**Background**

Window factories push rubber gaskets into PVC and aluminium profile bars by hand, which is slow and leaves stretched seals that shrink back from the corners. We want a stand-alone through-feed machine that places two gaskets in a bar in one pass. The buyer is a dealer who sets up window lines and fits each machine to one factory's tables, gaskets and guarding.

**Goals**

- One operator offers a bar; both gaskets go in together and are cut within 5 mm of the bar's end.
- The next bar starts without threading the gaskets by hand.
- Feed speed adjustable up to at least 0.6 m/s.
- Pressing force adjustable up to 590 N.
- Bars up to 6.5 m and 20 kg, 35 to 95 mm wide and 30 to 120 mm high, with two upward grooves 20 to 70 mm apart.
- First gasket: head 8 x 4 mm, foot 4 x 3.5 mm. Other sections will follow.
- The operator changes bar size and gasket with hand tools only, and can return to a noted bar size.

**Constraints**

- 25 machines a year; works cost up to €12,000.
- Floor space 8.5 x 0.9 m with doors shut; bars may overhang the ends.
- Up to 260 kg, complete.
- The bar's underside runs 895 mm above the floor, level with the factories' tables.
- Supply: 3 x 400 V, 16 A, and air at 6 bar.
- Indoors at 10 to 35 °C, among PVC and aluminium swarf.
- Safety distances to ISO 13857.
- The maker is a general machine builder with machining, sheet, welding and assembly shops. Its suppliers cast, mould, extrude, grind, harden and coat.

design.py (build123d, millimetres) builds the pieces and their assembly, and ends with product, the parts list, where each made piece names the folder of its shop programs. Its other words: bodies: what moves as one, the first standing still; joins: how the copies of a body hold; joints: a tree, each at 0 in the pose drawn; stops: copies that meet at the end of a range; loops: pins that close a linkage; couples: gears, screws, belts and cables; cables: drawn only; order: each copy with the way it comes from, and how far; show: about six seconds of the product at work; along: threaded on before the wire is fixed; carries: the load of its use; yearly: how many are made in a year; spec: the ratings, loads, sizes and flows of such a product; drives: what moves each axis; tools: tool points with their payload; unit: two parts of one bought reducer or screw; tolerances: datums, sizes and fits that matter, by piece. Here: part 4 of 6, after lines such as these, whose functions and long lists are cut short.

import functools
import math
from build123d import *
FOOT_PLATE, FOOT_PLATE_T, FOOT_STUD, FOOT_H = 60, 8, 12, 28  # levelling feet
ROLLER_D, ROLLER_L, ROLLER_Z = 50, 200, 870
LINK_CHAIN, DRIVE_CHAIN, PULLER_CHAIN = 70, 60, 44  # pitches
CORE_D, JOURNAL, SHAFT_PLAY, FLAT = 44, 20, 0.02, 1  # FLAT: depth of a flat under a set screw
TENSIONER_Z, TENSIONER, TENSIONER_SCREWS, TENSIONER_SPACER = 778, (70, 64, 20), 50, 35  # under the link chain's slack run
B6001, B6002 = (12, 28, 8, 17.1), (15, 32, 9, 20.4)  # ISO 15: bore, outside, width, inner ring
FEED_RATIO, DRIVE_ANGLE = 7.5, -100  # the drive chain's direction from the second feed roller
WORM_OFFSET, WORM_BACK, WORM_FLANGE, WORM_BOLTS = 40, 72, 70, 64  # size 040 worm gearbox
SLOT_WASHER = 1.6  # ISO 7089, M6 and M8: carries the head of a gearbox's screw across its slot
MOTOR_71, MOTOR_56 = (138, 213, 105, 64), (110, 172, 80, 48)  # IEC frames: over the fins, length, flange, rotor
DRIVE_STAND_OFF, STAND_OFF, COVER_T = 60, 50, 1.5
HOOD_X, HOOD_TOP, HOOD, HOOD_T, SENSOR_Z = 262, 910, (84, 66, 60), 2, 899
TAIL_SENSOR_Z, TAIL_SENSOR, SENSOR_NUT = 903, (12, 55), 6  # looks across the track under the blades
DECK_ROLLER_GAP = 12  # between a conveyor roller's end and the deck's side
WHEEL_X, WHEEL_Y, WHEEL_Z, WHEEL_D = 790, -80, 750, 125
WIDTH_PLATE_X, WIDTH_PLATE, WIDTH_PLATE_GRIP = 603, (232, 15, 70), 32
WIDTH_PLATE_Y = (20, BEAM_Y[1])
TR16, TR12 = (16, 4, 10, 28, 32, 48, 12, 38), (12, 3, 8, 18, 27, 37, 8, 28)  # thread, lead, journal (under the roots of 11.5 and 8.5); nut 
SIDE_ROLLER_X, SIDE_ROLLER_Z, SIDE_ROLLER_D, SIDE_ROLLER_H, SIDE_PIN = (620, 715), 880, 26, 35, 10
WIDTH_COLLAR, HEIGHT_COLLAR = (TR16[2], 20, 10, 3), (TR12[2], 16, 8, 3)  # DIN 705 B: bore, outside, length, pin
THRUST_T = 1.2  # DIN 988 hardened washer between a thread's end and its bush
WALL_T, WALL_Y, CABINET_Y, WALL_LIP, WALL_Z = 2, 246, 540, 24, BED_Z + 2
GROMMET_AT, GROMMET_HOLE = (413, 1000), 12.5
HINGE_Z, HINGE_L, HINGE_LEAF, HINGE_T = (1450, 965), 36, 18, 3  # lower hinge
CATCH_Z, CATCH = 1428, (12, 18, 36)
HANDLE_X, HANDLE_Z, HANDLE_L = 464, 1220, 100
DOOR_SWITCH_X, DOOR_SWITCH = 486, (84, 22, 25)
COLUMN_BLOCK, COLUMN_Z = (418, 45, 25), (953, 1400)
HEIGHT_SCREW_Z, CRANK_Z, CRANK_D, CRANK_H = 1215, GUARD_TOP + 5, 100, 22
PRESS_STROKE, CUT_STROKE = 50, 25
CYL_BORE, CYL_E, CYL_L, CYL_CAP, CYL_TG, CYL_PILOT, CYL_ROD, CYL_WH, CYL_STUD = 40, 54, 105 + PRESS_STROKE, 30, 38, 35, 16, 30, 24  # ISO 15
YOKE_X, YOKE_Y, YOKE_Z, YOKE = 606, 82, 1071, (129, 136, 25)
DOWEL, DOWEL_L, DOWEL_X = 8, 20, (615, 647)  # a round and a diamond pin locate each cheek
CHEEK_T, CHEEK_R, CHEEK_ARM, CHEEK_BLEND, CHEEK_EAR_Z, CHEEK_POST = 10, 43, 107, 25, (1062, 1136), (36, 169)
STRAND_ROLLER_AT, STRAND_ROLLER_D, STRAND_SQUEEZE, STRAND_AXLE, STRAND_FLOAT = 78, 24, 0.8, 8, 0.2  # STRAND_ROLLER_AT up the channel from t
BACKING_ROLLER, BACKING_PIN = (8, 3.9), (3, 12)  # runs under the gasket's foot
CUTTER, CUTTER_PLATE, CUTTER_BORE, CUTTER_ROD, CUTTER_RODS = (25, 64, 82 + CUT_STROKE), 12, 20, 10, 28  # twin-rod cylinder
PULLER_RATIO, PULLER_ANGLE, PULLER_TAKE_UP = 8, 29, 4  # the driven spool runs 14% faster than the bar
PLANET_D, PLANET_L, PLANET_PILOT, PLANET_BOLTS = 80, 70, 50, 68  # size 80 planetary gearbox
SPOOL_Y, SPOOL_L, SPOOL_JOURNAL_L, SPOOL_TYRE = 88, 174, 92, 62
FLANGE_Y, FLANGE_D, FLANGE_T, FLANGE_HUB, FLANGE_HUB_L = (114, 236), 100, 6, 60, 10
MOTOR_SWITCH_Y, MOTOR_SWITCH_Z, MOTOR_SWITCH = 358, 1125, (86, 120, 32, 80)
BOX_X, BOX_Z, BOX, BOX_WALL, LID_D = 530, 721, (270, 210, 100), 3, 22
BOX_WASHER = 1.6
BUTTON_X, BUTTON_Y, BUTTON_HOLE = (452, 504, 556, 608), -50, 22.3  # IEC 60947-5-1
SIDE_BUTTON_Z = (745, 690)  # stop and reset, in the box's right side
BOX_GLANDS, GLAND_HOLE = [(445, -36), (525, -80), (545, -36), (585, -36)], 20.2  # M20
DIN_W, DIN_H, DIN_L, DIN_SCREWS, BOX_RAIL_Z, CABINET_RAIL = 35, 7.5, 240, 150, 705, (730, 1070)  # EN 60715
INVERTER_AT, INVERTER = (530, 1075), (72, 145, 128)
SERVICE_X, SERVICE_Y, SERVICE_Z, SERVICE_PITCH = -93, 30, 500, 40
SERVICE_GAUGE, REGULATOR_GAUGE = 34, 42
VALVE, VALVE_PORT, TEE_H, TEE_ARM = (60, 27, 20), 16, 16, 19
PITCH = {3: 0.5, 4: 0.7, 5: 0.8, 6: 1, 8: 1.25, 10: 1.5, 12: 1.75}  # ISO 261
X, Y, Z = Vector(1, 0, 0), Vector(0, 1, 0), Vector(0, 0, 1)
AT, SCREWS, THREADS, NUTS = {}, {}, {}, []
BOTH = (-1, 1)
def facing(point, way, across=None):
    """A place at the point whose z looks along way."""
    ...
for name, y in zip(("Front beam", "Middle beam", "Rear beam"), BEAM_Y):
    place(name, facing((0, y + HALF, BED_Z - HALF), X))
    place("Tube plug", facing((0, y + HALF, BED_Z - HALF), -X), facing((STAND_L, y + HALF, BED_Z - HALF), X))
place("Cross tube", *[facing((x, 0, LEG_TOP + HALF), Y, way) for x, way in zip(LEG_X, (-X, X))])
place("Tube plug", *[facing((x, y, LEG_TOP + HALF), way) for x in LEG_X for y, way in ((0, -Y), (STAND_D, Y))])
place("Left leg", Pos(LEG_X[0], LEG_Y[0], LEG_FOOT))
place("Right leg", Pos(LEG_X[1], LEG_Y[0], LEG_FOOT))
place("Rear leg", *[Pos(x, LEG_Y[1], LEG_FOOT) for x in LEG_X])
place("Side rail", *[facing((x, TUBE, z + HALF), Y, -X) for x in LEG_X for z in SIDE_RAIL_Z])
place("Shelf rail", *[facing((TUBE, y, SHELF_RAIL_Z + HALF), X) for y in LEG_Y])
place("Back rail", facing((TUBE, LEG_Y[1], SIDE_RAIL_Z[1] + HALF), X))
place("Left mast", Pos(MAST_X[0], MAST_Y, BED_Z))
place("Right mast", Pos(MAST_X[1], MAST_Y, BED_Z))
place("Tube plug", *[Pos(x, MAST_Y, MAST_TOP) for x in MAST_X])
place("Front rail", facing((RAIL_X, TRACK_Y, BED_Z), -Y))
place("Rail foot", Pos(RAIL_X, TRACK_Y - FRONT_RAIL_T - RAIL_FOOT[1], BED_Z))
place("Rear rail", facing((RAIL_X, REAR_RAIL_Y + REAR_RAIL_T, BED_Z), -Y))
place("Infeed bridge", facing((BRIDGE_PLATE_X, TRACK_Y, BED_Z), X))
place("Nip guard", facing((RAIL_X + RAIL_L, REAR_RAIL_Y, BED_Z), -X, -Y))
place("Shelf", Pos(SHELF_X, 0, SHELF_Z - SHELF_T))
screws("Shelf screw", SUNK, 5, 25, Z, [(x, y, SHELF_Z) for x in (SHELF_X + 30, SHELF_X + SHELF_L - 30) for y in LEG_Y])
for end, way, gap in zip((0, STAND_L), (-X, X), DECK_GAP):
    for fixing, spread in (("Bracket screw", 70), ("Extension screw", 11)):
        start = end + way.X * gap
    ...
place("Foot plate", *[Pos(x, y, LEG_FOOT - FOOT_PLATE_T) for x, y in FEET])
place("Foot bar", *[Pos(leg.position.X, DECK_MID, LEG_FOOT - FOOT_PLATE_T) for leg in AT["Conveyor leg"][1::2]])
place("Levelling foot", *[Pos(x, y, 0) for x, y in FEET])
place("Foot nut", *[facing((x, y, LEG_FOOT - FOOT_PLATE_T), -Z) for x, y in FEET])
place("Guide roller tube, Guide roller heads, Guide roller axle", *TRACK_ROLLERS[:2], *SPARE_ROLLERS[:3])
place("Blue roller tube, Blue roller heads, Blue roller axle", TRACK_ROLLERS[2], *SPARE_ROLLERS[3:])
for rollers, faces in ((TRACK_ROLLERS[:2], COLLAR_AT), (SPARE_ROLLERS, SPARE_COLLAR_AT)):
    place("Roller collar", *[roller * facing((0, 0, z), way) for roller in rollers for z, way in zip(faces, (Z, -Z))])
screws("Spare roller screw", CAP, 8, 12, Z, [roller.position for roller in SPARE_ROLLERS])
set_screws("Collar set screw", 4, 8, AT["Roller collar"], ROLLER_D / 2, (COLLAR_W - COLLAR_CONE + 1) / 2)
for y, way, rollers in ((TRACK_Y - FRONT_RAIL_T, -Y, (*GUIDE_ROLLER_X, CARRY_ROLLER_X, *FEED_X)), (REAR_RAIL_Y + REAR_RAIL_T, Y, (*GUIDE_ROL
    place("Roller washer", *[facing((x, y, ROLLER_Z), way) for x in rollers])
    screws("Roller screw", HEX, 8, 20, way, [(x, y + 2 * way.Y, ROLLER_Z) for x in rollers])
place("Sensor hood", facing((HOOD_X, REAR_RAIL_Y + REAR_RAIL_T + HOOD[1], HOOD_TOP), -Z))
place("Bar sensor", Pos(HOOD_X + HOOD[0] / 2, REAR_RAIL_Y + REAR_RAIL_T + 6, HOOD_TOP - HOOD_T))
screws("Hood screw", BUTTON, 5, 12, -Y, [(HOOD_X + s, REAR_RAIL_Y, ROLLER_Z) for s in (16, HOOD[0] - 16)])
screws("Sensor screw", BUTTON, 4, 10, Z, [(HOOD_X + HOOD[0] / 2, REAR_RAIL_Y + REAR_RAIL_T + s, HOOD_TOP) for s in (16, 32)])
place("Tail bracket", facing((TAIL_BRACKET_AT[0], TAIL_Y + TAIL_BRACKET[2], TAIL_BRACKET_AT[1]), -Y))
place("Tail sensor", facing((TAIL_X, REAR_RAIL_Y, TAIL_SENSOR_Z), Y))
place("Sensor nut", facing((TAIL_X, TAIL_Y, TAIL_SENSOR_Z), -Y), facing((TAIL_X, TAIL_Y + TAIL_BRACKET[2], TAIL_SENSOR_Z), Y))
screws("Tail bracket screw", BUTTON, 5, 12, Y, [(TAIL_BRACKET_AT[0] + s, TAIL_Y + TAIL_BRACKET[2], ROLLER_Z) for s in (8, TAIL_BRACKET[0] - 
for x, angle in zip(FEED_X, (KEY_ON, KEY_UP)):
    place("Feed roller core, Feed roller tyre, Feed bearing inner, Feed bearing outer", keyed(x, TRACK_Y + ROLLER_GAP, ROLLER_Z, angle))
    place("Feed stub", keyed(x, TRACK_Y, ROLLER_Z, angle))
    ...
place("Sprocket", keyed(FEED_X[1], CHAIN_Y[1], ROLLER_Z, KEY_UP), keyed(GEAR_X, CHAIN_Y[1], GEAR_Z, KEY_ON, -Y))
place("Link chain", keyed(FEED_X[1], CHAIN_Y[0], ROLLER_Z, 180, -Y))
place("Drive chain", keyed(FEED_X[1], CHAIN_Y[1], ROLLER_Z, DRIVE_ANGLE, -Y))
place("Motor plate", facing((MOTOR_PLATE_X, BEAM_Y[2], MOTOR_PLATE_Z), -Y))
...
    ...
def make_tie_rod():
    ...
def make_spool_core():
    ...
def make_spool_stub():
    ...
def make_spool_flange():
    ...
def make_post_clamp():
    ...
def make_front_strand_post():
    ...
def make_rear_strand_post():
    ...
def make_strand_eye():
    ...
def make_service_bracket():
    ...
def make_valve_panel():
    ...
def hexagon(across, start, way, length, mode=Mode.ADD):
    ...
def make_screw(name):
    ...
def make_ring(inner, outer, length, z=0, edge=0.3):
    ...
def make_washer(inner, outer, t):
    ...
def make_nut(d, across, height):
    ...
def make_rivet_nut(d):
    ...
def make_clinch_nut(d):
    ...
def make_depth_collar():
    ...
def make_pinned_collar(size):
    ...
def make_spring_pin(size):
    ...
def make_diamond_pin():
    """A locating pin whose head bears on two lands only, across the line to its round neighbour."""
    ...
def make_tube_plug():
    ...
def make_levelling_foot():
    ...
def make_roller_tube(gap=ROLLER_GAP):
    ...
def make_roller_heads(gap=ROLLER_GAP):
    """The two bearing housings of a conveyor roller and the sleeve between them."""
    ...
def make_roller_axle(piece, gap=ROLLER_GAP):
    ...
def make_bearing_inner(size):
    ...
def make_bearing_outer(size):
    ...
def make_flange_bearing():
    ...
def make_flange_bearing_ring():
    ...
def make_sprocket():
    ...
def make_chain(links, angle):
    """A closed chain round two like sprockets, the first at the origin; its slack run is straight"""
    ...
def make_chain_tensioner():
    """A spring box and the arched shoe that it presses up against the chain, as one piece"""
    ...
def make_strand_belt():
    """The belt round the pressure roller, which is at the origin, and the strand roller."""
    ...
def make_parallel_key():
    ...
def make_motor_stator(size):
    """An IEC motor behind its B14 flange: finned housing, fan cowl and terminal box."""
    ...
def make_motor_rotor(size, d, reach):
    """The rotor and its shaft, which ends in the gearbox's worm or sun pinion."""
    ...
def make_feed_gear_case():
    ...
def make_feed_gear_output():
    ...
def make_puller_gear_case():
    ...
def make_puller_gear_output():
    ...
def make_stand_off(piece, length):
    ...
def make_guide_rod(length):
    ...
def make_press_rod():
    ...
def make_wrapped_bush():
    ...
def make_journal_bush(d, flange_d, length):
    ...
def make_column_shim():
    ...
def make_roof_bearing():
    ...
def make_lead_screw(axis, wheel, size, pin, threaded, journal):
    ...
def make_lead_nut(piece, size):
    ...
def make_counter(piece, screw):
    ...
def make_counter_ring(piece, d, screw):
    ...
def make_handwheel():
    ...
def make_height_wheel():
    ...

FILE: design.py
def make_side_roller_pin():
    with BuildPart() as pin:
        turned((0, -13), (3.4, -13), (4, -12.4), (4, 0), (SIDE_PIN / 2, 0), (SIDE_PIN / 2, SIDE_ROLLER_H), (8, SIDE_ROLLER_H), (8, SIDE_ROLLER_H + 6.3), (7.3, SIDE_ROLLER_H + 7), (0, SIDE_ROLLER_H + 7))
        hexagon(5, (0, 0, SIDE_ROLLER_H + 7), -Z, 4, Mode.SUBTRACT)
    thread("Side roller pin", 8, (0, 0, 0), (0, 0, -13), male=True)
    return pin.part


G14, G14_PITCH, G18, G18_PITCH = 13.16, 1.337, 9.73, 0.907  # ISO 228


def sensor_slot(start, side, length):
    """An undercut slot along z in a face that looks toward side (1 or -1) along y."""
    for width, depth, deep in ((5, 0.75, 1.5), (6.6, 3, 3)):
        with Locations(Vector(start) - Y * side * depth):
            Box(width, deep, length, align=UPRIGHT, mode=Mode.SUBTRACT)


def make_press_cylinder():
    side, length = CYL_E - 3, CYL_L - 2 * CYL_CAP
    with BuildPart() as barrel:
        pad((side, side, length), 7, (0, 0, CYL_CAP - CYL_L))
        bore(CYL_BORE, (0, 0, -CYL_CAP), -Z, length)
        sensor_slot((0, side / 2, CYL_CAP - CYL_L), 1, length)
    return barrel.part


def make_press_cylinder_caps():
    with BuildPart() as caps:
        for z in (-CYL_CAP, -CYL_L):
            pad((CYL_E, CYL_E, CYL_CAP), 5, (0, 0, z))
            port = Vector(CYL_E / 2, 0, z + CYL_CAP / 2)
            bore(G14, port, -X, 10)
            thread("Press cylinder caps", G14, port, port - X * 10, pitch=G14_PITCH)
        boss(CYL_PILOT - 0.1, (0, 0, 0), Z, 4)
        boss(CYL_PILOT - 0.1, (0, 0, -CYL_L), -Z, 22)
        bore(CYL_ROD + 0.1, (0, 0, CYL_CAP - CYL_L), -Z, CYL_CAP + 22)
        tapped_holes(caps, "Press cylinder caps", "Cylinder screw")
    return caps.part


def make_press_piston():
    shoulder = -CYL_L - CYL_WH
    with BuildPart() as piston:
        boss(CYL_BORE - 0.1, (0, 0, -CYL_CAP), -Z, CYL_L - 2 * CYL_CAP - PRESS_STROKE)
        boss(CYL_ROD, (0, 0, shoulder), Z, -shoulder - CYL_CAP)
        sleeve(0, 12, CYL_STUD + 1, z=shoulder - CYL_STUD)
    thread("Press piston", 12, (0, 0, shoulder), (0, 0, shoulder - CYL_STUD), male=True, pitch=1.25)
    return piston.part


def make_cutter_cylinder():
    t, w, h = CUTTER
    with BuildPart() as body:
        pad(CUTTER, 2)
        for s in BOTH:
            bore(CUTTER_BORE, (0, s * CUTTER_RODS / 2, h - 8), -Z, CUT_STROKE + 15)
            bore(CUTTER_ROD + 0.1, (0, s * CUTTER_RODS / 2, 0), Z, h - 8)
        sensor_slot((0, -w / 2, 0), -1, h)
        for fitting in AT["Cutter fitting"]:
            port = local("Cutter cylinder", fitting.position)
            bore(5, port, -Y, 6)
            thread("Cutter cylinder", 5, port, port - Y * 6)
        clearance_holes(body, "Cutter cylinder", "Cutter screw")
    return body.part


def make_cutter_piston():
    t, w, h = CUTTER
    with BuildPart() as slide:
        block((t - 1, w - 2, CUTTER_PLATE), (-t / 2, 1 - w / 2, -2 - CUTTER_PLATE))
        for s in BOTH:
            boss(CUTTER_BORE - 0.1, (0, s * CUTTER_RODS / 2, h - 8), -Z, 15)
            boss(CUTTER_ROD, (0, s * CUTTER_RODS / 2, -2), Z, h - 10)
        tapped_holes(slide, "Cutter piston", "Blade screw")
    return slide.part


def make_fitting(piece, d, pitch, stud, across):
    """A straight push-in fitting with a flow restrictor, for 6 mm tube."""
    with BuildPart() as fitting:
        boss(d, (0, 0, 0), -Z, stud)
        hexagon(across, (0, 0, 0), Z, 7)
        boss(11, (0, 0, 7), Z, 12)
        bore(6.1, (0, 0, 19), -Z, 12)
        bore(2.5, (0, 0, -stud), Z, stud + 7)
    thread(piece, d, (0, 0, 0), (0, 0, -stud), male=True, pitch=pitch)
    return fitting.part


def make_reed_switch():
    with BuildPart() as switch:
        half = [(2.3, -4.5), (3.2, -2.2), (3.2, -1.5), (2.5, -1.5), (2.5, 2)]
        with BuildSketch(Plane.XZ):
            Polygon(*half, *[(-x, z) for x, z in half[::-1]], align=None)
        extrude(amount=13, both=True)
    return switch.part


def make_bar_sensor():
    with BuildPart() as sensor:
        block((12, 32, 22), (-6, 0, -22))
        boss(7, (0, 0, SENSOR_Z - HOOD_TOP + HOOD_T), -Y, 2)
        tapped_holes(sensor, "Bar sensor", "Sensor screw")
    return sensor.part


def make_tail_sensor():
    d, length = TAIL_SENSOR
    thread("Tail sensor", d, (0, 0, length - 2), (0, 0, 0), male=True, pitch=1)
    return make_ring(0, d, length, edge=0.8)


def make_hinge_leaf(piece):
    with BuildPart() as leaf:
        block((HINGE_LEAF + 1, HINGE_T, HINGE_L), (0, 0, -HINGE_L / 2))
        boss(2 * HINGE_T, (0, 0, -HINGE_L / 2), Z, HINGE_L)
        bore(2 * HINGE_T + 0.4, (0, 0, -HINGE_L / 4), Z, HINGE_L / 2)
        boss(HINGE_T, (0, 0, -HINGE_L / 2), Z, HINGE_L)  # the pin
        clearance_holes(leaf, piece, "Hinge screw")
    return leaf.part


def make_hinge_flap(piece):
    with BuildPart() as flap:
        block((HINGE_LEAF, HINGE_T, HINGE_L), (-HINGE_LEAF, 0, -HINGE_L / 2))
        boss(2 * HINGE_T, (0, 0, -HINGE_L / 2), Z, HINGE_L)
        for s in BOTH:
            bore(2 * HINGE_T + 0.4, (0, 0, s * (HINGE_L / 4 - 0.1)), Z * s, HINGE_L / 2)
        bore(HINGE_T + 0.1, (0, 0, -HINGE_L / 2), Z, HINGE_L)
        clearance_holes(flap, piece, "Flap screw")
    return flap.part


def make_screwed_block(piece, size, screw):
    with BuildPart() as part:
        block(size)
        fillet(part.edges().filter_by(Axis.Z), 1.5)
        clearance_holes(part, piece, screw)
    return part.part


def make_catch_plate():
    with BuildPart() as plate:
        block((CATCH[0] + 4, 1.5, CATCH[2]))
    return plate.part


def make_door_handle():
    with BuildPart() as handle:
        pad((HANDLE_L, 22, 24), 4, (HANDLE_L / 2, 0, 0))
        block((HANDLE_L - 32, 22, 18), (16, -11, 0), Mode.SUBTRACT)
        tapped_holes(handle, "Door handle", "Handle screw")
    return handle.part


def make_door_switch_magnet():
    with BuildPart() as magnet:
        pad((58, 13, 6), 2)
        tapped_holes(magnet, "Door switch magnet", "Magnet screw")
    return magnet.part


def make_thumb_screw(piece, length, knob):
    r = knob / 2
    with BuildPart() as screw:
        turned((0, 0), (2.4, 0), (3, 0.6), (3, length), (6, length), (7, length + 5), (r, length + 5), (r, length + 12), (r - 2, length + 14), (0, length + 14))  # without its knurl
    thread(piece, 6, (0, 0, length), (0, 0, 0), male=True)
    return screw.part


def make_motor_switch_base():
    w, h, base, _ = MOTOR_SWITCH
    with BuildPart() as switch:
        pad((w, h, base), 4)
        for s in BOTH:
            boss(22, (0, s * h / 2, base / 2), Y * s, 20)  # glands
            bore(8.2, (0, s * (h / 2 + 20), base / 2), -Y * s, 24)
        clearance_holes(switch, "Motor switch base", "Motor switch screw")
    return switch.part

def make_motor_switch_cover():
    w, h, base, top = MOTOR_SWITCH
    with BuildPart() as cover:
        pad((w, h, top - base), 4, (0, 0, base))
        fillet(cover.edges().group_by(Axis.Z)[-1], 3)
        bore_for("Motor switch cover", "Motor switch screw", 10)
    return cover.part


def make_rotary_knob(d, z, high):
    """A round switch knob with a bar grip."""
    with BuildPart() as knob:
        turned((0, z), (d / 2, z), (d / 2, z + high / 2), (d / 2 - 3, z + high / 2 + 3), (0, z + high / 2 + 3))
        pad((d, 14, high), 6, (3, 0, z))
    return knob.part


def lid_corners():
    return [(local("Control box", screw.position).X, local("Control box", screw.position).Y) for screw in AT["Lid screw"]]


def make_control_box():
    w, h, d = BOX
    with BuildPart() as box:
        pad(BOX, 6)
        pad((w - 2 * BOX_WALL, h - 2 * BOX_WALL, d), 3, (0, 0, BOX_WALL), Mode.SUBTRACT)
        for x, y in lid_corners():
            pad((20, 16, d), 4, (x, y, 0))
        for screw in AT["Box rail screw"]:
            boss(10, local("Control box", screw.position) - Z, -Z, 6)
        for x in BUTTON_X:
            bore(BUTTON_HOLE, (x - BOX_X, h / 2, -BUTTON_Y), -Y, BOX_WALL)
        for z in SIDE_BUTTON_Z:
            bore(BUTTON_HOLE, (w / 2, z - BOX_Z, -BUTTON_Y), -X, BOX_WALL)
        for x, y in BOX_GLANDS:
            bore(GLAND_HOLE, (x - BOX_X, -h / 2, -y), Y, BOX_WALL)
        clearance_holes(box, "Control box", "Box screw")
        tapped_holes(box, "Control box", "Lid screw", "Box rail screw")
    return box.part


def make_control_box_lid():
    w, h, d = BOX
    with BuildPart() as lid:
        pad((w, h, LID_D), 6, (0, 0, d))
        fillet(lid.edges().group_by(Axis.Z)[-1], 2.5)
        pad((w - 2 * BOX_WALL, h - 2 * BOX_WALL, LID_D - BOX_WALL), 3, (0, 0, d), Mode.SUBTRACT)
        for x, y in lid_corners():
            pad((20, 16, LID_D - 1), 4, (x, y, d))
        bore(BUTTON_HOLE, (0, 0, d), Z, LID_D)
        clearance_holes(lid, "Control box lid", "Lid screw")
    return lid.part


def panel_barrel(piece):
    """The M22 barrel by which a control stands in its panel."""
    boss(22, (0, 0, 0), -Z, 11)
    thread(piece, 22, (0, 0, 0), (0, 0, -11), male=True, pitch=1.5)


def make_bezel(piece, d, high):
    with BuildPart() as bezel:
        turned((0, 0), (d / 2, 0), (d / 2, high - 2), (d / 2 - 2, high), (0, high))
        panel_barrel(piece)
    return bezel.part


def make_button(d, z, high):
    with BuildPart() as button:
        boss(d, (0, 0, z), Z, high)
        fillet(button.edges().group_by(Axis.Z)[-1], min(3, high / 2))
    return button.part


def make_contacts(piece, size):
    """A ring nut with the switching contacts behind it."""
    with BuildPart() as contacts:
        boss(30, (0, 0, 0), -Z, 10)
        pad(size, 3, (0, 0, -10 - size[2]))
        bore(22, (0, 0, 0), -Z, 10)
    thread(piece, 22, (0, 0, 0), (0, 0, -10), pitch=1.5)
    return contacts.part


def make_main_switch_plate():
    with BuildPart() as plate:
        pad((65, 65, 8), 4)
        panel_barrel("Main switch plate")
        bore(6.1, (0, 0, 8), -Z, 19)
    return plate.part


def make_main_switch_knob():
    with BuildPart() as knob:
        add(make_rotary_knob(62, 8.05, 30))
        boss(6, (0, 0, 8.05), -Z, 21)  # the shaft that turns the switch
    return knob.part


def make_cable_gland():
    with BuildPart() as gland:
        hexagon(24, (0, 0, 0), Z, 6)
        turned((0, -10), (10, -10), (10, 6), (11.5, 8), (11.5, 19), (8, 25), (0, 25))
        bore(11, (0, 0, -10), Z, 35)
    thread("Cable gland", 20, (0, 0, 0), (0, 0, -10), male=True, pitch=1.5)
    return gland.part


def make_gland_nut():
    thread("Gland nut", 20, (0, 0, 0), (0, 0, 6), pitch=1.5)
    return make_nut(20, 26, 6)


def make_wall_grommet():
    r = GROMMET_HOLE / 2
    with BuildPart() as grommet:
        turned((3.1, -2), (r + 1, -2), (r + 2, 0), (r, 0), (r, WALL_T), (r + 0.7, WALL_T), (r - 0.5, WALL_T + 2), (3.1, WALL_T + 2))
    return grommet.part


def make_earth_lug():
    with BuildPart() as lug:
        boss(10, (0, 0, 0), Z, 1)
        block((12, 5, 1), (0, -2.5, 0))
        block((10, 5, 5), (10, -2.5, 0))
        bore(5.3, (0, 0, 0), Z, 1)
    return lug.part


def make_mains_plug():  # IEC 60309, 16 A, five poles
    with BuildPart() as plug:
        turned((0, 0), (14, 0), (18, 28), (27, 45), (30, 90), (30, 100), (28, 100), (28, 137), (25, 137), (25, 102), (0, 102))
        with Locations((0, 0, 102)):
            with PolarLocations(15, 5):
                Cylinder(2.5, 33, align=UPRIGHT)
    return plug.part


def make_din_rail():
    half = [(13.5, 0), (13.5, DIN_H - 1), (DIN_W / 2, DIN_H - 1), (DIN_W / 2, DIN_H), (12.5, DIN_H), (12.5, 1)]
    with BuildPart() as rail:
        with BuildSketch(Plane.YZ):
            Polygon(*half, *[(-y, z) for y, z in half[::-1]], align=None)
        extrude(amount=DIN_L / 2, both=True)
        clearance_holes(rail, "DIN rail", "Box rail screw", "Cabinet rail screw")
    return rail.part


def make_module(name):
    """A rail-mounted device: terminal shoulders, a nose, and two clips that catch behind the rail's lips."""
    width, height, depth = MODULES[name][2]
    half = [(DIN_W / 2, 0), (DIN_W / 2, -1), (DIN_W / 2 - 0.5, -1), (DIN_W / 2 + 0.5, -4), (DIN_W / 2 + 1.5, -4), (DIN_W / 2 + 1.5, 0), (height / 2, 0), (height / 2, 0.7 * depth), (22.5, 0.7 * depth), (22.5, depth)]
    with BuildPart() as module:
        with BuildSketch(Plane.YZ):
            Polygon(*half, *[(-y, z) for y, z in half[::-1]], align=None)
        extrude(amount=width / 2, both=True)
    return module.part


def make_inverter():
    w, h, d = INVERTER
    with BuildPart() as inverter:
        pad((w, h + 28, 3), 3)
        pad(INVERTER, 4)
        with Locations([(x, 0, 24) for x in range(-24, 25, 8)]):
            Box(4, h, 32, mode=Mode.SUBTRACT)  # the heat sink's channels
        block((46, 30, 2), (-23, 20, d - 2), Mode.SUBTRACT)  # display
        clearance_holes(inverter, "Inverter", "Inverter screw")
    return inverter.part


def tube_socket(start, way, length, tube=6):
    """A push-in fitting as it stands on a bought unit."""
    boss(tube + 5, start, way, length)
    bore(tube + 0.1, Vector(start) + way * length, -way, 10)


def gauge_case(d, start, way):
    boss(16, start, way, 8)
    boss(d, Vector(start) + way * 8, way, 20)
    bore(d - 4, Vector(start) + way * 28, -way, 4)


def make_gauge(d, start, way):
    with BuildPart() as dial:
        boss(d - 4, Vector(start) + way * 24, way, 2)
        boss(5, Vector(start) + way * 26, way, 1.5)
        with Locations(facing(Vector(start) + way * 26, way) * Rot(0, 0, 30)):
            Box(d - 12, 1.5, 1, align=UPRIGHT)  # the needle
    return dial.part


def make_service_unit():
    with BuildPart() as unit:
        for x in (0, SERVICE_PITCH):
            pad((SERVICE_PITCH + 2, 40, 40), 5, (x, 0, -20))
        turned((0, 20), (18, 20), (17, 38), (13, 40), (13, 66), (11, 68), (0, 68))  # regulator
        turned((0, -20), (17, -20), (16, -84), (11, -93), (6, -94), (6, -106), (0, -106))  # filter bowl and drain
        turned((0, 20), (8, 20), (8, 34), (5, 36), (7, 40), (7, 52), (0, 52), at=Pos(SERVICE_PITCH, 0, 0))  # drip dome
        turned((0, -20), (16, -20), (15, -80), (10, -88), (0, -88), at=Pos(SERVICE_PITCH, 0, 0))  # oil bowl
        gauge_case(SERVICE_GAUGE, (0, -20, -6), -Y)
        bore(G14, (-21, 0, 0), X, 11)
        thread("Service unit", G14, (-21, 0, 0), (-10, 0, 0), pitch=G14_PITCH)
        boss(14, (1.5 * SERVICE_PITCH, 0, 0), X, 18)
        tube_socket((1.5 * SERVICE_PITCH + 11, 0, 0), Z, 22, 8)
        tapped_holes(unit, "Service unit", "Service unit screw")
    return unit.part


def make_service_coupling():
    with BuildPart() as coupling:
        hexagon(17, (-21, 0, 0), -X, 8)
        boss(22, (-29, 0, 0), -X, 34)  # the sleeve that shuts the supply off
        boss(12, (-63, 0, 0), -X, 16)
        boss(G14, (-21, 0, 0), X, 8)
        bore(7.2, (-13, 0, 0), -X, 66)
    thread("Service coupling", G14, (-21, 0, 0), (-13, 0, 0), male=True, pitch=G14_PITCH)
    return coupling.part


def valve_port(piece, start, way):
    bore(G18, start, -way, 7)
    thread(piece, G18, start, Vector(start) - way * 7, pitch=G18_PITCH)


def make_air_valve(piece):
    """Supply in the middle, the cylinder's two ends beside it, and two exhausts below."""
    with BuildPart() as valve:
        pad(VALVE, 2)
        for k in (-1, 0, 1):
            tube_socket((k * VALVE_PORT, 0, VALVE[2]), Z, 14)
        for s in BOTH:
            valve_port(piece, (s * (VALVE_PORT - 4), -VALVE[1] / 2, VALVE[2] / 2), -Y)
        clearance_holes(valve, piece, "Valve screw")
    return valve.part


def make_dump_valve():
    with BuildPart() as valve:
        pad(VALVE, 2)
        tube_socket((-VALVE_PORT, 0, VALVE[2]), Z, 14, 8)
        for x in (0, VALVE_PORT):
            valve_port("Dump valve", (x, 0, VALVE[2]), Z)
        clearance_holes(valve, "Dump valve", "Valve screw")
    return valve.part


def port_stud(piece):
    boss(G18, (0, 0, 0), -Z, 5.5)
    hexagon(13, (0, 0, 0), Z, 5)
    thread(piece, G18, (0, 0, 0), (0, 0, -5.5), male=True, pitch=G18_PITCH)


def make_air_tee():
    with BuildPart() as tee:
        port_stud("Air tee")
        boss(10, (0, 0, 0), Z, TEE_H)
        for way in (Y, -Y):
            tube_socket((0, 0, TEE_H), way, TEE_ARM)
        bore(4, (0, -TEE_ARM, TEE_H), Y, 2 * TEE_ARM)
        bore(3.5, (0, 0, -5.5), Z, TEE_H + 5.5)
    return tee.part


def make_silencer():
    with BuildPart() as silencer:
        port_stud("Silencer")
        turned((0, 5), (5.5, 5), (4, 19), (0, 19))  # sintered bronze
        bore(5, (0, 0, -5.5), Z, 20)
    return silencer.part


def make_valve_coil():
    with BuildPart() as coil:
        block((38, 27, 22), (-68, -13.5, 0))
        block((24, 22, 22), (-64, 13.5, 0))  # the plug
    return coil.part


def make_pressure_switch():
    with BuildPart() as switch:
        pad((30, 50, 20), 3)
        for s in BOTH:
            tube_socket((0, s * 15, 20), Z, 14)
        clearance_holes(switch, "Pressure switch", "Pressure switch screw")
    return switch.part


def make_regulator():
    with BuildPart() as regulator:
        pad((40, 56, 3), 4, (0, -10, 0))
        pad((40, 36, 41), 5)
        turned((0, 18), (17, 18), (17, 42), (14, 44), (14, 70), (12, 72), (0, 72), at=facing((0, 0, 22), Y))
        for s in BOTH:
            tube_socket((s * 20, 0, 22), X * s, 14)
        gauge_case(REGULATOR_GAUGE, (0, 0, 41), Z)
        clearance_holes(regulator, "Regulator", "Regulator screw")
    return regulator.part


def copies(name, shape):
    return [at * shape for at in AT[name]]


if __name__ == "__main__":
    assembly = Compound(children=[
        *copies("Front beam", make_front_beam()),  # Front beam
        *copies("Tube plug", make_tube_plug()),  # Tube plug
        *copies("Middle beam", make_middle_beam()),  # Middle beam
        *copies("Rear beam", make_rear_beam()),  # Rear beam
        *copies("Cross tube", make_cross_tube()),  # Cross tube
        *copies("Left leg", make_left_leg()),  # Left leg
        *copies("Right leg", make_right_leg()),  # Right leg
        *copies("Rear leg", make_rear_leg()),  # Rear leg
        *copies("Side rail", make_side_rail()),  # Side rail
        *copies("Shelf rail", make_shelf_rail()),  # Shelf rail
        *copies("Back rail", make_back_rail()),  # Back rail
        *copies("Left mast", make_left_mast()),  # Left mast
        *copies("Right mast", make_right_mast()),  # Right mast
        *copies("Front rail", make_front_rail()),  # Front rail
        *copies("Rear rail", make_rear_rail()),  # Rear rail
        *copies("Rail foot", make_rail_foot()),  # Rail foot
        *copies("Infeed bridge", make_infeed_bridge()),  # Infeed bridge
        *copies("Nip guard", make_nip_guard()),  # Nip guard
        *copies("Shelf", make_shelf()),  # Shelf
        *copies("Shelf screw", make_screw("Shelf screw")),  # Shelf screw
        *copies("Conveyor deck", make_conveyor_deck()),  # Conveyor deck
        *copies("Conveyor bracket", make_conveyor_bracket()),  # Conveyor bracket
        *copies("Conveyor leg", make_conveyor_leg()),  # Conveyor leg
        *copies("Conveyor roller tube", make_roller_tube(DECK_ROLLER_GAP)),  # Conveyor roller tube
        *copies("Conveyor roller heads", make_roller_heads(DECK_ROLLER_GAP)),  # Conveyor roller heads
        *copies("Conveyor roller axle", make_roller_axle("Conveyor roller axle", DECK_ROLLER_GAP)),  # Conveyor roller axle
        *copies("Bracket screw", make_screw("Bracket screw")),  # Bracket screw
        *copies("Conveyor leg screw", make_screw("Conveyor leg screw")),  # Conveyor leg screw
        *copies("Extension screw", make_screw("Extension screw")),  # Extension screw
        *copies("Deck screw", make_screw("Deck screw")),  # Deck screw
        *copies("Conveyor roller screw", make_screw("Conveyor roller screw")),  # Conveyor roller screw
        *copies("Foot plate", make_foot_plate()),  # Foot plate
        *copies("Foot bar", make_foot_bar()),  # Foot bar
        *copies("Levelling foot", make_levelling_foot()),  # Levelling foot
        *copies("Foot nut", make_nut(FOOT_STUD, 18, 10.8)),  # Foot nut
        *copies("Guide roller tube", make_roller_tube()),  # Guide roller tube
        *copies("Guide roller heads", make_roller_heads()),  # Guide roller heads
        *copies("Guide roller axle", make_roller_axle("Guide roller axle")),  # Guide roller axle
        *copies("Blue roller tube", make_roller_tube()),  # Blue roller tube
        *copies("Blue roller heads", make_roller_heads()),  # Blue roller heads
        *copies("Blue roller axle", make_roller_axle("Blue roller axle")),  # Blue roller axle
        *copies("Roller collar", make_roller_collar()),  # Roller collar
        *copies("Spare roller screw", make_screw("Spare roller screw")),  # Spare roller screw
        *copies("Collar set screw", make_screw("Collar set screw")),  # Collar set screw
        *copies("Roller washer", make_washer(8.4, 24, 2)),  # Roller washer
        *copies("Roller screw", make_screw("Roller screw")),  # Roller screw
        *copies("Sensor hood", make_sensor_hood()),  # Sensor hood
        *copies("Bar sensor", make_bar_sensor()),  # Bar sensor
        *copies("Hood screw", make_screw("Hood screw")),  # Hood screw
        *copies("Sensor screw", make_screw("Sensor screw")),  # Sensor screw
        *copies("Tail bracket", make_tail_bracket()),  # Tail bracket
        *copies("Tail sensor", make_tail_sensor()),  # Tail sensor
        *copies("Sensor nut", make_nut(TAIL_SENSOR[0], 18, SENSOR_NUT)),  # Sensor nut
        *copies("Tail bracket screw", make_screw("Tail bracket screw")),  # Tail bracket screw
        *copies("Feed roller core", make_feed_roller_core()),  # Feed roller core
        *copies("Feed roller tyre", make_ring(CORE_D + 0.04, ROLLER_D, ROLLER_L, edge=0.5)),  # Feed roller tyre
        *copies("Feed bearing inner", make_bearing_inner(B6002)),  # Feed bearing inner
        *copies("Feed bearing outer", make_bearing_outer(B6002)),  # Feed bearing outer
        *copies("Feed stub", make_feed_stub()),  # Feed stub
        *copies("Flange bearing", make_flange_bearing()),  # Flange bearing
        *copies("Flange bearing ring", make_flange_bearing_ring()),  # Flange bearing ring
        *copies("Sprocket", make_sprocket()),  # Sprocket
        *copies("Feed bearing screw", make_screw("Feed bearing screw")),  # Feed bearing screw
        *copies("Link chain", make_chain(LINK_CHAIN, 180)),  # Link chain
        *copies("Drive chain", make_chain(DRIVE_CHAIN, DRIVE_ANGLE)),  # Drive chain
        *copies("Motor plate", make_motor_plate()),  # Motor plate
        *copies("Feed gear case", make_feed_gear_case()),  # Feed gear case
        *copies("Feed gear output", make_feed_gear_output()),  # Feed gear output
        *copies("Feed motor stator", make_motor_stator(MOTOR_71)),  # Feed motor stator
        *copies("Feed motor rotor", make_motor_rotor(MOTOR_71, 19, WORM_FLANGE + 35)),  # Feed motor rotor
        *copies("Gearbox washer", make_washer(8.4, 16, SLOT_WASHER)),  # Gearbox washer
        *copies("Gearbox screw", make_screw("Gearbox screw")),  # Gearbox screw
        *copies("Chain tensioner", make_chain_tensioner()),  # Chain tensioner
        *copies("Tensioner spacer", make_ring(6.4, 12, TENSIONER_SPACER)),  # Tensioner spacer
        *copies("Tensioner screw", make_screw("Tensioner screw")),  # Tensioner screw
        *copies("Chain wall", make_chain_wall()),  # Chain wall
        *copies("Chain guard", make_chain_guard()),  # Chain guard
        *copies("Chain guard screw", make_screw("Chain guard screw")),  # Chain guard screw
        *copies("Drive cover", make_drive_cover()),  # Drive cover
        *copies("Drive stand-off", make_stand_off("Drive stand-off", DRIVE_STAND_OFF)),  # Drive stand-off
        *copies("Drive cover screw", make_screw("Drive cover screw")),  # Drive cover screw
        *copies("Width front plate", make_width_front_plate()),  # Width front plate
        *copies("Width rear plate", make_width_rear_plate()),  # Width rear plate
        *copies("Width rod", make_guide_rod(WIDTH_PLATE_Y[1] + WIDTH_PLATE[1] - WIDTH_PLATE_Y[0])),  # Width rod
        *copies("Width slide", make_width_slide()),  # Width slide
        *copies("Width bush", make_wrapped_bush()),  # Width bush
        *copies("Width nut", make_lead_nut("Width nut", TR16)),  # Width nut
        *copies("Width lead screw", make_lead_screw("Width", "Handwheel", TR16, WIDTH_COLLAR[3], 191, WIDTH_SHOULDER - WHEEL_Y)),  # Width lead screw
        *copies("Width thrust washer", make_washer(TR16[2] + 0.1, 16, THRUST_T)),  # Width thrust washer
        *copies("Width journal bush", make_journal_bush(TR16[2], 18, 6)),  # Width journal bush
        *copies("Width counter", make_counter("Width counter", "Counter screw")),  # Width counter
        *copies("Width counter ring", make_counter_ring("Width counter ring", TR16[2], "Counter set screw")),  # Width counter ring
        *copies("Width collar", make_pinned_collar(WIDTH_COLLAR)),  # Width collar
        *copies("Width collar pin", make_spring_pin(WIDTH_COLLAR)),  # Width collar pin
        *copies("Handwheel", make_handwheel()),  # Handwheel
        *copies("Moving guide", make_moving_guide()),  # Moving guide
        *copies("Fixed guide", make_fixed_guide()),  # Fixed guide
        *copies("Side roller", make_side_roller()),  # Side roller
        *copies("Datum roller", make_side_roller()),  # Datum roller
        *copies("Side roller pin", make_side_roller_pin()),  # Side roller pin
        *copies("Width plate screw", make_screw("Width plate screw")),  # Width plate screw
        *copies("Width rod set screw", make_screw("Width rod set screw")),  # Width rod set screw
        *copies("Width nut screw", make_screw("Width nut screw")),  # Width nut screw
        *copies("Moving guide screw", make_screw("Moving guide screw")),  # Moving guide screw
        *copies("Fixed guide screw", make_screw("Fixed guide screw")),  # Fixed guide screw
        *copies("Counter screw", make_screw("Counter screw")),  # Counter screw
        *copies("Counter set screw", make_screw("Counter set screw")),  # Counter set screw
        *copies("Handwheel set screw", make_screw("Handwheel set screw")),  # Handwheel set screw
        *copies("Column pad", make_column_pad()),  # Column pad
        *copies("Column ledge", make_column_ledge()),  # Column ledge
        *copies("Column shim", make_column_shim()),  # Column shim
        *copies("Column foot", make_column_foot()),  # Column foot
        *copies("Column top", make_column_top()),  # Column top
        *copies("Column rod", make_guide_rod(COLUMN_TOP - COLUMN_Z[0])),  # Column rod
        *copies("Carriage plate", make_carriage_plate()),  # Carriage plate
        *copies("Lower bush block", make_lower_bush_block()),  # Lower bush block
        *copies("Upper bush block", make_upper_bush_block()),  # Upper bush block
        *copies("Column bush", make_wrapped_bush()),  # Column bush
        *copies("Height nut", make_lead_nut("Height nut", TR12)),  # Height nut
        *copies("Height lead screw", make_lead_screw("Height", "Height wheel", TR12, HEIGHT_COLLAR[3], HEIGHT_SHOULDER - HEIGHT_SCREW_Z, CRANK_Z + CRANK_H - HEIGHT_SHOULDER)),  # Height lead screw
        *copies("Height thrust washer", make_washer(TR12[2] + 0.1, 14, THRUST_T)),  # Height thrust washer
        *copies("Height journal bush", make_journal_bush(TR12[2], 15, 8.5)),  # Height journal bush
        *copies("Height counter", make_counter("Height counter", "Height counter screw")),  # Height counter
        *copies("Height counter ring", make_counter_ring("Height counter ring", TR12[2], "Height counter set screw")),  # Height counter ring
        *copies("Height counter screw", make_screw("Height counter screw")),  # Height counter screw
        *copies("Height counter set screw", make_screw("Height counter set screw")),  # Height counter set screw
        *copies("Height collar", make_pinned_collar(HEIGHT_COLLAR)),  # Height collar
        *copies("Height collar pin", make_spring_pin(HEIGHT_COLLAR)),  # Height collar pin
        *copies("Height clamp knob", make_thumb_screw("Height clamp knob", 20, 32)),  # Height clamp knob
        *copies("Height wheel", make_height_wheel()),  # Height wheel
        *copies("Roof bearing", make_roof_bearing()),  # Roof bearing
        *copies("Roof bearing screw", make_screw("Roof bearing screw")),  # Roof bearing screw
        *copies("Roof bearing nut", make_nut(4, 7, 3.2)),  # Roof bearing nut
        *copies("Cylinder arm", make_cylinder_arm()),  # Cylinder arm
        *copies("Head angle", make_head_angle()),  # Head angle
        *copies("Guide block", make_guide_block()),  # Guide block
        *copies("Guide sleeve", make_guide_sleeve()),  # Guide sleeve
        *copies("Press bush", make_wrapped_bush()),  # Press bush
        *copies("Head strap", make_head_strap()),  # Head strap
        *copies("Crossbar spacer", make_crossbar_spacer()),  # Crossbar spacer
        *copies("Crossbar", make_crossbar()),  # Crossbar
        *copies("Infeed shield", make_infeed_shield()),  # Infeed shield
        *copies("Shield", make_shield()),  # Shield
        *copies("Column screw", make_screw("Column screw")),  # Column screw
        *copies("Column rod set screw", make_screw("Column rod set screw")),  # Column rod set screw
        *copies("Bush block screw", make_screw("Bush block screw")),  # Bush block screw
        *copies("Guide block screw", make_screw("Guide block screw")),  # Guide block screw
        *copies("Arm screw", make_screw("Arm screw")),  # Arm screw
        *copies("Height nut screw", make_screw("Height nut screw")),  # Height nut screw
        *copies("Angle screw", make_screw("Angle screw")),  # Angle screw
        *copies("Strap screw", make_screw("Strap screw")),  # Strap screw
        *copies("Strap top screw", make_screw("Strap top screw")),  # Strap top screw
        *copies("Crossbar screw", make_screw("Crossbar screw")),  # Crossbar screw
        *copies("Shield screw", make_screw("Shield screw")),  # Shield screw
        *copies("Height wheel set screw", make_screw("Height wheel set screw")),  # Height wheel set screw
        *copies("Press cylinder", make_press_cylinder()),  # Press cylinder
        *copies("Press cylinder caps", make_press_cylinder_caps()),  # Press cylinder caps
        *copies("Press piston", make_press_piston()),  # Press piston
        *copies("Press fitting", make_fitting("Press fitting", G14, G14_PITCH, 7, 16)),  # Press fitting
        *copies("Press reed switch", make_reed_switch()),  # Press reed switch
        *copies("Push rod", make_push_rod()),  # Push rod
        *copies("Yoke", make_yoke()),  # Yoke
        *copies("Press rod", make_press_rod()),  # Press rod
        *copies("Depth collar", make_depth_collar()),  # Depth collar
        *copies("Head cheek", make_head_cheek()),  # Head cheek
        *copies("Pressure roller", make_pressure_roller()),  # Pressure roller
        *copies("Pressure axle", make_pressure_axle()),  # Pressure axle
        *copies("Pressure bearing inner", make_bearing_inner(B6001)),  # Pressure bearing inner
        *copies("Pressure bearing outer", make_bearing_outer(B6001)),  # Pressure bearing outer
        *copies("Pressure spacer", make_pressure_spacer()),  # Pressure spacer
        *copies("Inlet bar", make_inlet_bar()),  # Inlet bar
        *copies("Gasket inlet", make_gasket_inlet()),  # Gasket inlet
        *copies("Inlet cover", make_inlet_cover()),  # Inlet cover
        *copies("Mirrored gasket inlet", make_mirrored_gasket_inlet()),  # Mirrored gasket inlet
        *copies("Mirrored inlet cover", make_mirrored_inlet_cover()),  # Mirrored inlet cover
        *copies("Inlet sole", make_inlet_sole()),  # Inlet sole
        *copies("Backing roller", make_backing_roller()),  # Backing roller
        *copies("Backing pin", make_ring(0, *BACKING_PIN)),  # Backing pin
        *copies("Inlet screw", make_screw("Inlet screw")),  # Inlet screw
        *copies("Sole screw", make_screw("Sole screw")),  # Sole screw
        *copies("Strand roller", make_strand_roller()),  # Strand roller
        *copies("Strand roller bush", make_journal_bush(STRAND_AXLE, 15, 8.5)),  # Strand roller bush
        *copies("Strand axle", make_ring(0, STRAND_AXLE - SHAFT_PLAY / 2, YOKE[1] + 3 * CHEEK_T, edge=0.8)),  # Strand axle
        *copies("Strand axle set screw", make_screw("Strand axle set screw")),  # Strand axle set screw
        *copies("Strand belt", make_strand_belt()),  # Strand belt
        *copies("Apron", make_apron()),  # Apron
        *copies("Apron screw", make_screw("Apron screw")),  # Apron screw
        *copies("Cutter bridge", make_cutter_bridge()),  # Cutter bridge
        *copies("Cutter cylinder", make_cutter_cylinder()),  # Cutter cylinder
        *copies("Cutter piston", make_cutter_piston()),  # Cutter piston
        *copies("Cutter fitting", make_fitting("Cutter fitting", 5, PITCH[5], 4.5, 11)),  # Cutter fitting
        *copies("Cutter reed switch", make_reed_switch()),  # Cutter reed switch
        *copies("Blade", make_blade()),  # Blade
        *copies("Blade beam", make_blade_beam()),  # Blade beam
        *copies("Blade pin", make_screw("Blade pin")),  # Blade pin
        *copies("Blade nut", make_nut(5, 8, 4.7)),  # Blade nut
        *copies("Cylinder screw", make_screw("Cylinder screw")),  # Cylinder screw
        *copies("Push rod screw", make_screw("Push rod screw")),  # Push rod screw
        *copies("Press rod set screw", make_screw("Press rod set screw")),  # Press rod set screw
        *copies("Depth collar screw", make_screw("Depth collar screw")),  # Depth collar screw
        *copies("Axle cap", make_axle_cap()),  # Axle cap
        *copies("Axle screw", make_screw("Axle screw")),  # Axle screw
        *copies("Cheek dowel", make_ring(0, DOWEL, DOWEL_L, edge=0.5)),  # Cheek dowel
        *copies("Diamond pin", make_diamond_pin()),  # Diamond pin
        *copies("Cheek screw", make_screw("Cheek screw")),  # Cheek screw
        *copies("Bridge screw", make_screw("Bridge screw")),  # Bridge screw
        *copies("Inlet bar set screw", make_screw("Inlet bar set screw")),  # Inlet bar set screw
        *copies("Inlet set screw", make_screw("Inlet set screw")),  # Inlet set screw
        *copies("Cutter screw", make_screw("Cutter screw")),  # Cutter screw
        *copies("Blade screw", make_screw("Blade screw")),  # Blade screw
        *copies("Left post", make_left_post()),  # Left post
        *copies("Right post", make_right_post()),  # Right post
        *copies("Lintel", make_lintel()),  # Lintel
        *copies("Sill", make_sill()),  # Sill
        *copies("Perforated panel", make_perforated_panel()),  # Perforated panel
        *copies("Left wall", make_left_wall()),  # Left wall
        *copies("Right wall", make_right_wall()),  # Right wall
        *copies("Roof", make_roof()),  # Roof
        *copies("Back cover", make_back_cover()),  # Back cover
        *copies("Gear plate", make_gear_plate()),  # Gear plate
        *copies("Wall grommet", make_wall_grommet()),  # Wall grommet
        *copies("Door pane", make_door_pane()),  # Door pane
        *copies("Upper hinge leaf", make_hinge_leaf("Upper hinge leaf")),  # Upper hinge leaf
        *copies("Upper hinge flap", make_hinge_flap("Upper hinge flap")),  # Upper hinge flap
        *copies("Lower hinge leaf", make_hinge_leaf("Lower hinge leaf")),  # Lower hinge leaf
        *copies("Lower hinge flap", make_hinge_flap("Lower hinge flap")),  # Lower hinge flap
        *copies("Door catch", make_screwed_block("Door catch", CATCH, "Catch screw")),  # Door catch
        *copies("Catch plate", make_catch_plate()),  # Catch plate
        *copies("Door handle", make_door_handle()),  # Door handle
        *copies("Door switch", make_screwed_block("Door switch", DOOR_SWITCH, "Door switch screw")),  # Door switch
        *copies("Door switch magnet", make_door_switch_magnet()),  # Door switch magnet
        *copies("Wall screw", make_screw("Wall screw")),  # Wall screw
        *copies("Panel screw", make_screw("Panel screw")),  # Panel screw
        *copies("Rear panel screw", make_screw("Rear panel screw")),  # Rear panel screw
        *copies("Roof screw", make_screw("Roof screw")),  # Roof screw
        *copies("Back cover screw", make_screw("Back cover screw")),  # Back cover screw
        *copies("Lintel screw", make_screw("Lintel screw")),  # Lintel screw
        *copies("Gear plate screw", make_screw("Gear plate screw")),  # Gear plate screw
        *copies("Hinge screw", make_screw("Hinge screw")),  # Hinge screw
        *copies("Flap screw", make_screw("Flap screw")),  # Flap screw
        *copies("Flap washer", make_washer(4.3, 9, 0.8)),  # Flap washer
        *copies("Flap nut", make_nut(4, 7, 5)),  # Flap nut
        *copies("Catch screw", make_screw("Catch screw")),  # Catch screw
        *copies("Handle screw", make_screw("Handle screw")),  # Handle screw
        *copies("Door switch screw", make_screw("Door switch screw")),  # Door switch screw
        *copies("Magnet screw", make_screw("Magnet screw")),  # Magnet screw
        *copies("Puller back plate", make_puller_back_plate()),  # Puller back plate
        *copies("Puller housing", make_puller_housing()),  # Puller housing
        *copies("Puller filler", make_puller_filler()),  # Puller filler
        *copies("Puller hanger", make_puller_hanger()),  # Puller hanger
        *copies("Puller outer plate", make_puller_outer_plate()),  # Puller outer plate
        *copies("Tie rod", make_tie_rod()),  # Tie rod
        *copies("Spool core", make_spool_core()),  # Spool core
        *copies("Spool bearing inner", make_bearing_inner(B6002)),  # Spool bearing inner
        *copies("Spool bearing outer", make_bearing_outer(B6002)),  # Spool bearing outer
        *copies("Spool tyre", make_ring(CORE_D + 0.04, SPOOL_TYRE, FLANGE_Y[1] - FLANGE_Y[0], edge=0.5)),  # Spool tyre
        *copies("Spool flange", make_spool_flange()),  # Spool flange
        *copies("Spool stub", make_spool_stub()),  # Spool stub
        *copies("Spool bearing nut", make_nut(8, 13, 6.8)),  # Spool bearing nut
        *copies("Spool bearing screw", make_screw("Spool bearing screw")),  # Spool bearing screw
        *copies("Puller chain", make_chain(PULLER_CHAIN, PULLER_ANGLE)),  # Puller chain
        *copies("Puller gear case", make_puller_gear_case()),  # Puller gear case
        *copies("Puller gear output", make_puller_gear_output()),  # Puller gear output
        *copies("Puller motor stator", make_motor_stator(MOTOR_56)),  # Puller motor stator
        *copies("Puller motor rotor", make_motor_rotor(MOTOR_56, 12, PLANET_L - 32)),  # Puller motor rotor
        *copies("Puller stand-off", make_stand_off("Puller stand-off", STAND_OFF)),  # Puller stand-off
        *copies("Parallel key", make_parallel_key()),  # Parallel key
        *copies("Motor switch base", make_motor_switch_base()),  # Motor switch base
        *copies("Motor switch cover", make_motor_switch_cover()),  # Motor switch cover
        *copies("Motor switch knob", make_rotary_knob(60, MOTOR_SWITCH[3], 36)),  # Motor switch knob
        *copies("Sprocket set screw", make_screw("Sprocket set screw")),  # Sprocket set screw
        *copies("Ring set screw", make_screw("Ring set screw")),  # Ring set screw
        *copies("Flange set screw", make_screw("Flange set screw")),  # Flange set screw
        *copies("Puller screw", make_screw("Puller screw")),  # Puller screw
        *copies("Planet washer", make_washer(6.4, 12, SLOT_WASHER)),  # Planet washer
        *copies("Planet screw", make_screw("Planet screw")),  # Planet screw
        *copies("Housing screw", make_screw("Housing screw")),  # Housing screw
        *copies("Hanger screw", make_screw("Hanger screw")),  # Hanger screw
        *copies("Rear hanger screw", make_screw("Rear hanger screw")),  # Rear hanger screw
        *copies("Outer plate screw", make_screw("Outer plate screw")),  # Outer plate screw
        *copies("Spool screw", make_screw("Spool screw")),  # Spool screw
        *copies("Tie rod screw", make_screw("Tie rod screw")),  # Tie rod screw
        *copies("Motor switch screw", make_screw("Motor switch screw")),  # Motor switch screw
        *copies("Post clamp", make_post_clamp()),  # Post clamp
        *copies("Front strand post", make_front_strand_post()),  # Front strand post
        *copies("Rear strand post", make_rear_strand_post()),  # Rear strand post
        *copies("Strand eye", make_strand_eye()),  # Strand eye
        *copies("Post thumb screw", make_thumb_screw("Post thumb screw", 12, 24)),  # Post thumb screw
        *copies("Front clamp screw", make_screw("Front clamp screw")),  # Front clamp screw
        *copies("Rear clamp screw", make_screw("Rear clamp screw")),  # Rear clamp screw
        *copies("Control box", make_control_box()),  # Control box
        *copies("Control box lid", make_control_box_lid()),  # Control box lid
        *copies("Emergency stop collar", make_bezel("Emergency stop collar", 36, 10)),  # Emergency stop collar
        *copies("Emergency stop head", make_button(38, 10, 38)),  # Emergency stop head
        *copies("Cut button bezel", make_bezel("Cut button bezel", 30, 9)),  # Cut button bezel
        *copies("Cut button", make_button(22, 9, 2)),  # Cut button
        *copies("Start button bezel", make_bezel("Start button bezel", 30, 9)),  # Start button bezel
        *copies("Start button", make_button(22, 9, 2)),  # Start button
        *copies("Speed dial bezel", make_bezel("Speed dial bezel", 30, 7)),  # Speed dial bezel
        *copies("Speed dial", make_button(20, 7, 19)),  # Speed dial
        *copies("Stop button bezel", make_bezel("Stop button bezel", 30, 9)),  # Stop button bezel
        *copies("Stop button", make_button(22, 9, 2)),  # Stop button
        *copies("Reset button bezel", make_bezel("Reset button bezel", 30, 9)),  # Reset button bezel
        *copies("Reset button", make_button(22, 9, 2)),  # Reset button
        *copies("Contact block", make_contacts("Contact block", (30, 40, 36))),  # Contact block
        *copies("Potentiometer", make_contacts("Potentiometer", (30, 30, 36))),  # Potentiometer
        *copies("Main switch plate", make_main_switch_plate()),  # Main switch plate
        *copies("Main switch knob", make_main_switch_knob()),  # Main switch knob
        *copies("Main switch body", make_contacts("Main switch body", (46, 46, 36))),  # Main switch body
        *copies("Cable gland", make_cable_gland()),  # Cable gland
        *copies("Gland nut", make_gland_nut()),  # Gland nut
        *copies("Earth lug", make_earth_lug()),  # Earth lug
        *copies("Mains plug", make_mains_plug()),  # Mains plug
        *copies("DIN rail", make_din_rail()),  # DIN rail
        *copies("Circuit breaker", make_module("Circuit breaker")),  # Circuit breaker
        *copies("Power supply", make_module("Power supply")),  # Power supply
        *copies("Safety relay", make_module("Safety relay")),  # Safety relay
        *copies("Logic relay", make_module("Logic relay")),  # Logic relay
        *copies("Box terminals", make_module("Box terminals")),  # Box terminals
        *copies("Cabinet terminals", make_module("Cabinet terminals")),  # Cabinet terminals
        *copies("Inverter", make_inverter()),  # Inverter
        *copies("Box washer", make_washer(6.4, 18, BOX_WASHER)),  # Box washer
        *copies("Box screw", make_screw("Box screw")),  # Box screw
        *copies("Lid screw", make_screw("Lid screw")),  # Lid screw
        *copies("Box rail screw", make_screw("Box rail screw")),  # Box rail screw
        *copies("Cabinet rail screw", make_screw("Cabinet rail screw")),  # Cabinet rail screw
        *copies("Earth washer", make_washer(5.3, 10, 0.6)),  # Earth washer
        *copies("Earth screw", make_screw("Earth screw")),  # Earth screw
        *copies("Earth nut", make_nut(5, 8, 4.7)),  # Earth nut
        *copies("Earth stud", make_screw("Earth stud")),  # Earth stud
        *copies("Stand earth screw", make_screw("Stand earth screw")),  # Stand earth screw
        *copies("Inverter screw", make_screw("Inverter screw")),  # Inverter screw
        *copies("Service bracket", make_service_bracket()),  # Service bracket
        *copies("Service unit", make_service_unit()),  # Service unit
        *copies("Service gauge", make_gauge(SERVICE_GAUGE, (0, -20, -6), -Y)),  # Service gauge
        *copies("Service coupling", make_service_coupling()),  # Service coupling
        *copies("Valve panel", make_valve_panel()),  # Valve panel
        *copies("Press valve", make_air_valve("Press valve")),  # Press valve
        *copies("Press valve coil", make_valve_coil()),  # Press valve coil

        *copies("Air valve", make_air_valve("Air valve")),  # Air valve
        *copies("Air valve coil", make_valve_coil()),  # Air valve coil
        *copies("Dump valve", make_dump_valve()),  # Dump valve
        *copies("Dump valve coil", make_valve_coil()),  # Dump valve coil
        *copies("Air tee", make_air_tee()),  # Air tee
        *copies("Silencer", make_silencer()),  # Silencer
        *copies("Pressure switch", make_pressure_switch()),  # Pressure switch
        *copies("Regulator", make_regulator()),  # Regulator
        *copies("Regulator gauge", make_gauge(REGULATOR_GAUGE, (0, 0, 41), Z)),  # Regulator gauge
        *copies("Service bracket screw", make_screw("Service bracket screw")),  # Service bracket screw
        *copies("Service unit screw", make_screw("Service unit screw")),  # Service unit screw
        *copies("Valve panel screw", make_screw("Valve panel screw")),  # Valve panel screw
        *copies("Valve screw", make_screw("Valve screw")),  # Valve screw
        *copies("Pressure switch screw", make_screw("Pressure switch screw")),  # Pressure switch screw
        *copies("Regulator screw", make_screw("Regulator screw")),  # Regulator screw
        *copies("Rear regulator screw", make_screw("Rear regulator screw")),  # Rear regulator screw
        *copies("Rivet nut M5", make_rivet_nut(5)),  # Rivet nut M5
        *copies("Rivet nut M6", make_rivet_nut(6)),  # Rivet nut M6
        *copies("Rivet nut M4", make_rivet_nut(4)),  # Rivet nut M4
        *copies("Clinch nut M5", make_clinch_nut(5)),  # Clinch nut M5
        *copies("Clinch nut M4", make_clinch_nut(4)),  # Clinch nut M4
    ])


# ======== The product ========
STEEL, SHEET, TURNING, ALU, ALU_SHEET, ACETAL, STAINLESS = "mild steel S235", "steel DC01", "free-cutting steel 11SMnPb30", "aluminium 6061-T6", "aluminium 5052-H32", "acetal (POM)", "stainless steel 304"
GREY, YELLOW, ZINC, ANODISED, WHITE, BLACK = "#c9cdc6 paint", "#cfc737 paint", "zinc steel", "anodised aluminium", "white plastic", "black plastic"
CONVEYOR_ROLLER = "conveyor roller 50 x 1.5, 208 between rails, axle 14 tapped M8, "
FEED_MOTOR = "worm gearbox size 040, 7.5:1, with IEC induction motor 71 B14, 0.37 kW, 1370 rpm, 230/400 V"
PULLER_MOTOR = "planetary gearbox size 80, 8:1, with IEC induction motor 56 B14, 0.09 kW, 1340 rpm, 230/400 V"
# The press cylinder has low-friction seals, which break away at 0.1 bar, so that the head sinks by its weight.
PRESS_CYLINDER, CUTTER_CYLINDER = "profile air cylinder ISO 15552, bore 40, stroke 50, G1/4, low-friction seals, magnetic piston, 754 N at 6 bar", "twin-rod air cylinder, two pistons of bore 20, stroke 25, magnetic, 377 N at 6 bar"
WIDTH_SET, HEIGHT_SET = "trapezoidal lead screw Tr16x4 with bronze flange nut, end machined to order", "trapezoidal lead screw Tr12x3 with bronze flange nut, end machined to order"
KFL, BUSH, SERVICE = "flange ball bearing unit KFL004, shaft 20, sealed", "wrapped PTFE bush 20 x 23 x 25", "air service unit G1/4: lockable shut-off, filter-regulator, gauge 10 bar, lubricator"
MOTOR_SWITCH_UNIT, REGULATOR = "motor protection switch 0.25 to 0.4 A, 400 V, in its enclosure", "pressure regulator G1/8, 0.5 to 8 bar, with reverse flow, bracket, gauge and push-in fittings"
AIR_VALVE, DUMP_VALVE = "pneumatic solenoid valve 5/2, spring return, G1/8, 24 V DC 2 W, with push-in fittings", "pneumatic solenoid dump valve 3/2, G1/8, 24 V DC 2 W, with a push-in fitting"
PRESS_VALVE = "pneumatic solenoid valve 5/3, exhausted in the middle, G1/8, two coils 24 V DC 2 W, with push-in fittings"


def made(material, finish, folder=None):
    return {"material": material, "finish": finish, "folder": folder}


def bought(name, material=None, finish=None, grams=None):
    return {key: value for key, value in {"bought": name, "material": material, "finish": finish, "grams": grams}.items() if value}


PIECES = {
    **{name: made(STEEL, GREY) for name in (
        "Front beam", "Middle beam", "Rear beam", "Cross tube", "Left leg", "Right leg", "Rear leg", "Side rail", "Shelf rail", "Back rail", "Left mast", "Right mast",
        "Foot plate", "Front rail", "Rear rail", "Left post", "Right post", "Lintel", "Sill", "Conveyor bracket", "Conveyor leg", "Motor plate", "Chain wall", "Puller back plate", "Service bracket",
        "Rail foot", "Foot bar", "Column pad", "Column ledge", "Tail bracket")},
    **{name: made(SHEET, GREY) for name in ("Conveyor deck", "Infeed bridge", "Nip guard", "Drive cover", "Sensor hood", "Left wall", "Right wall", "Back cover")},
    **{name: made(SHEET, YELLOW) for name in ("Perforated panel", "Roof", "Puller housing", "Puller filler")},
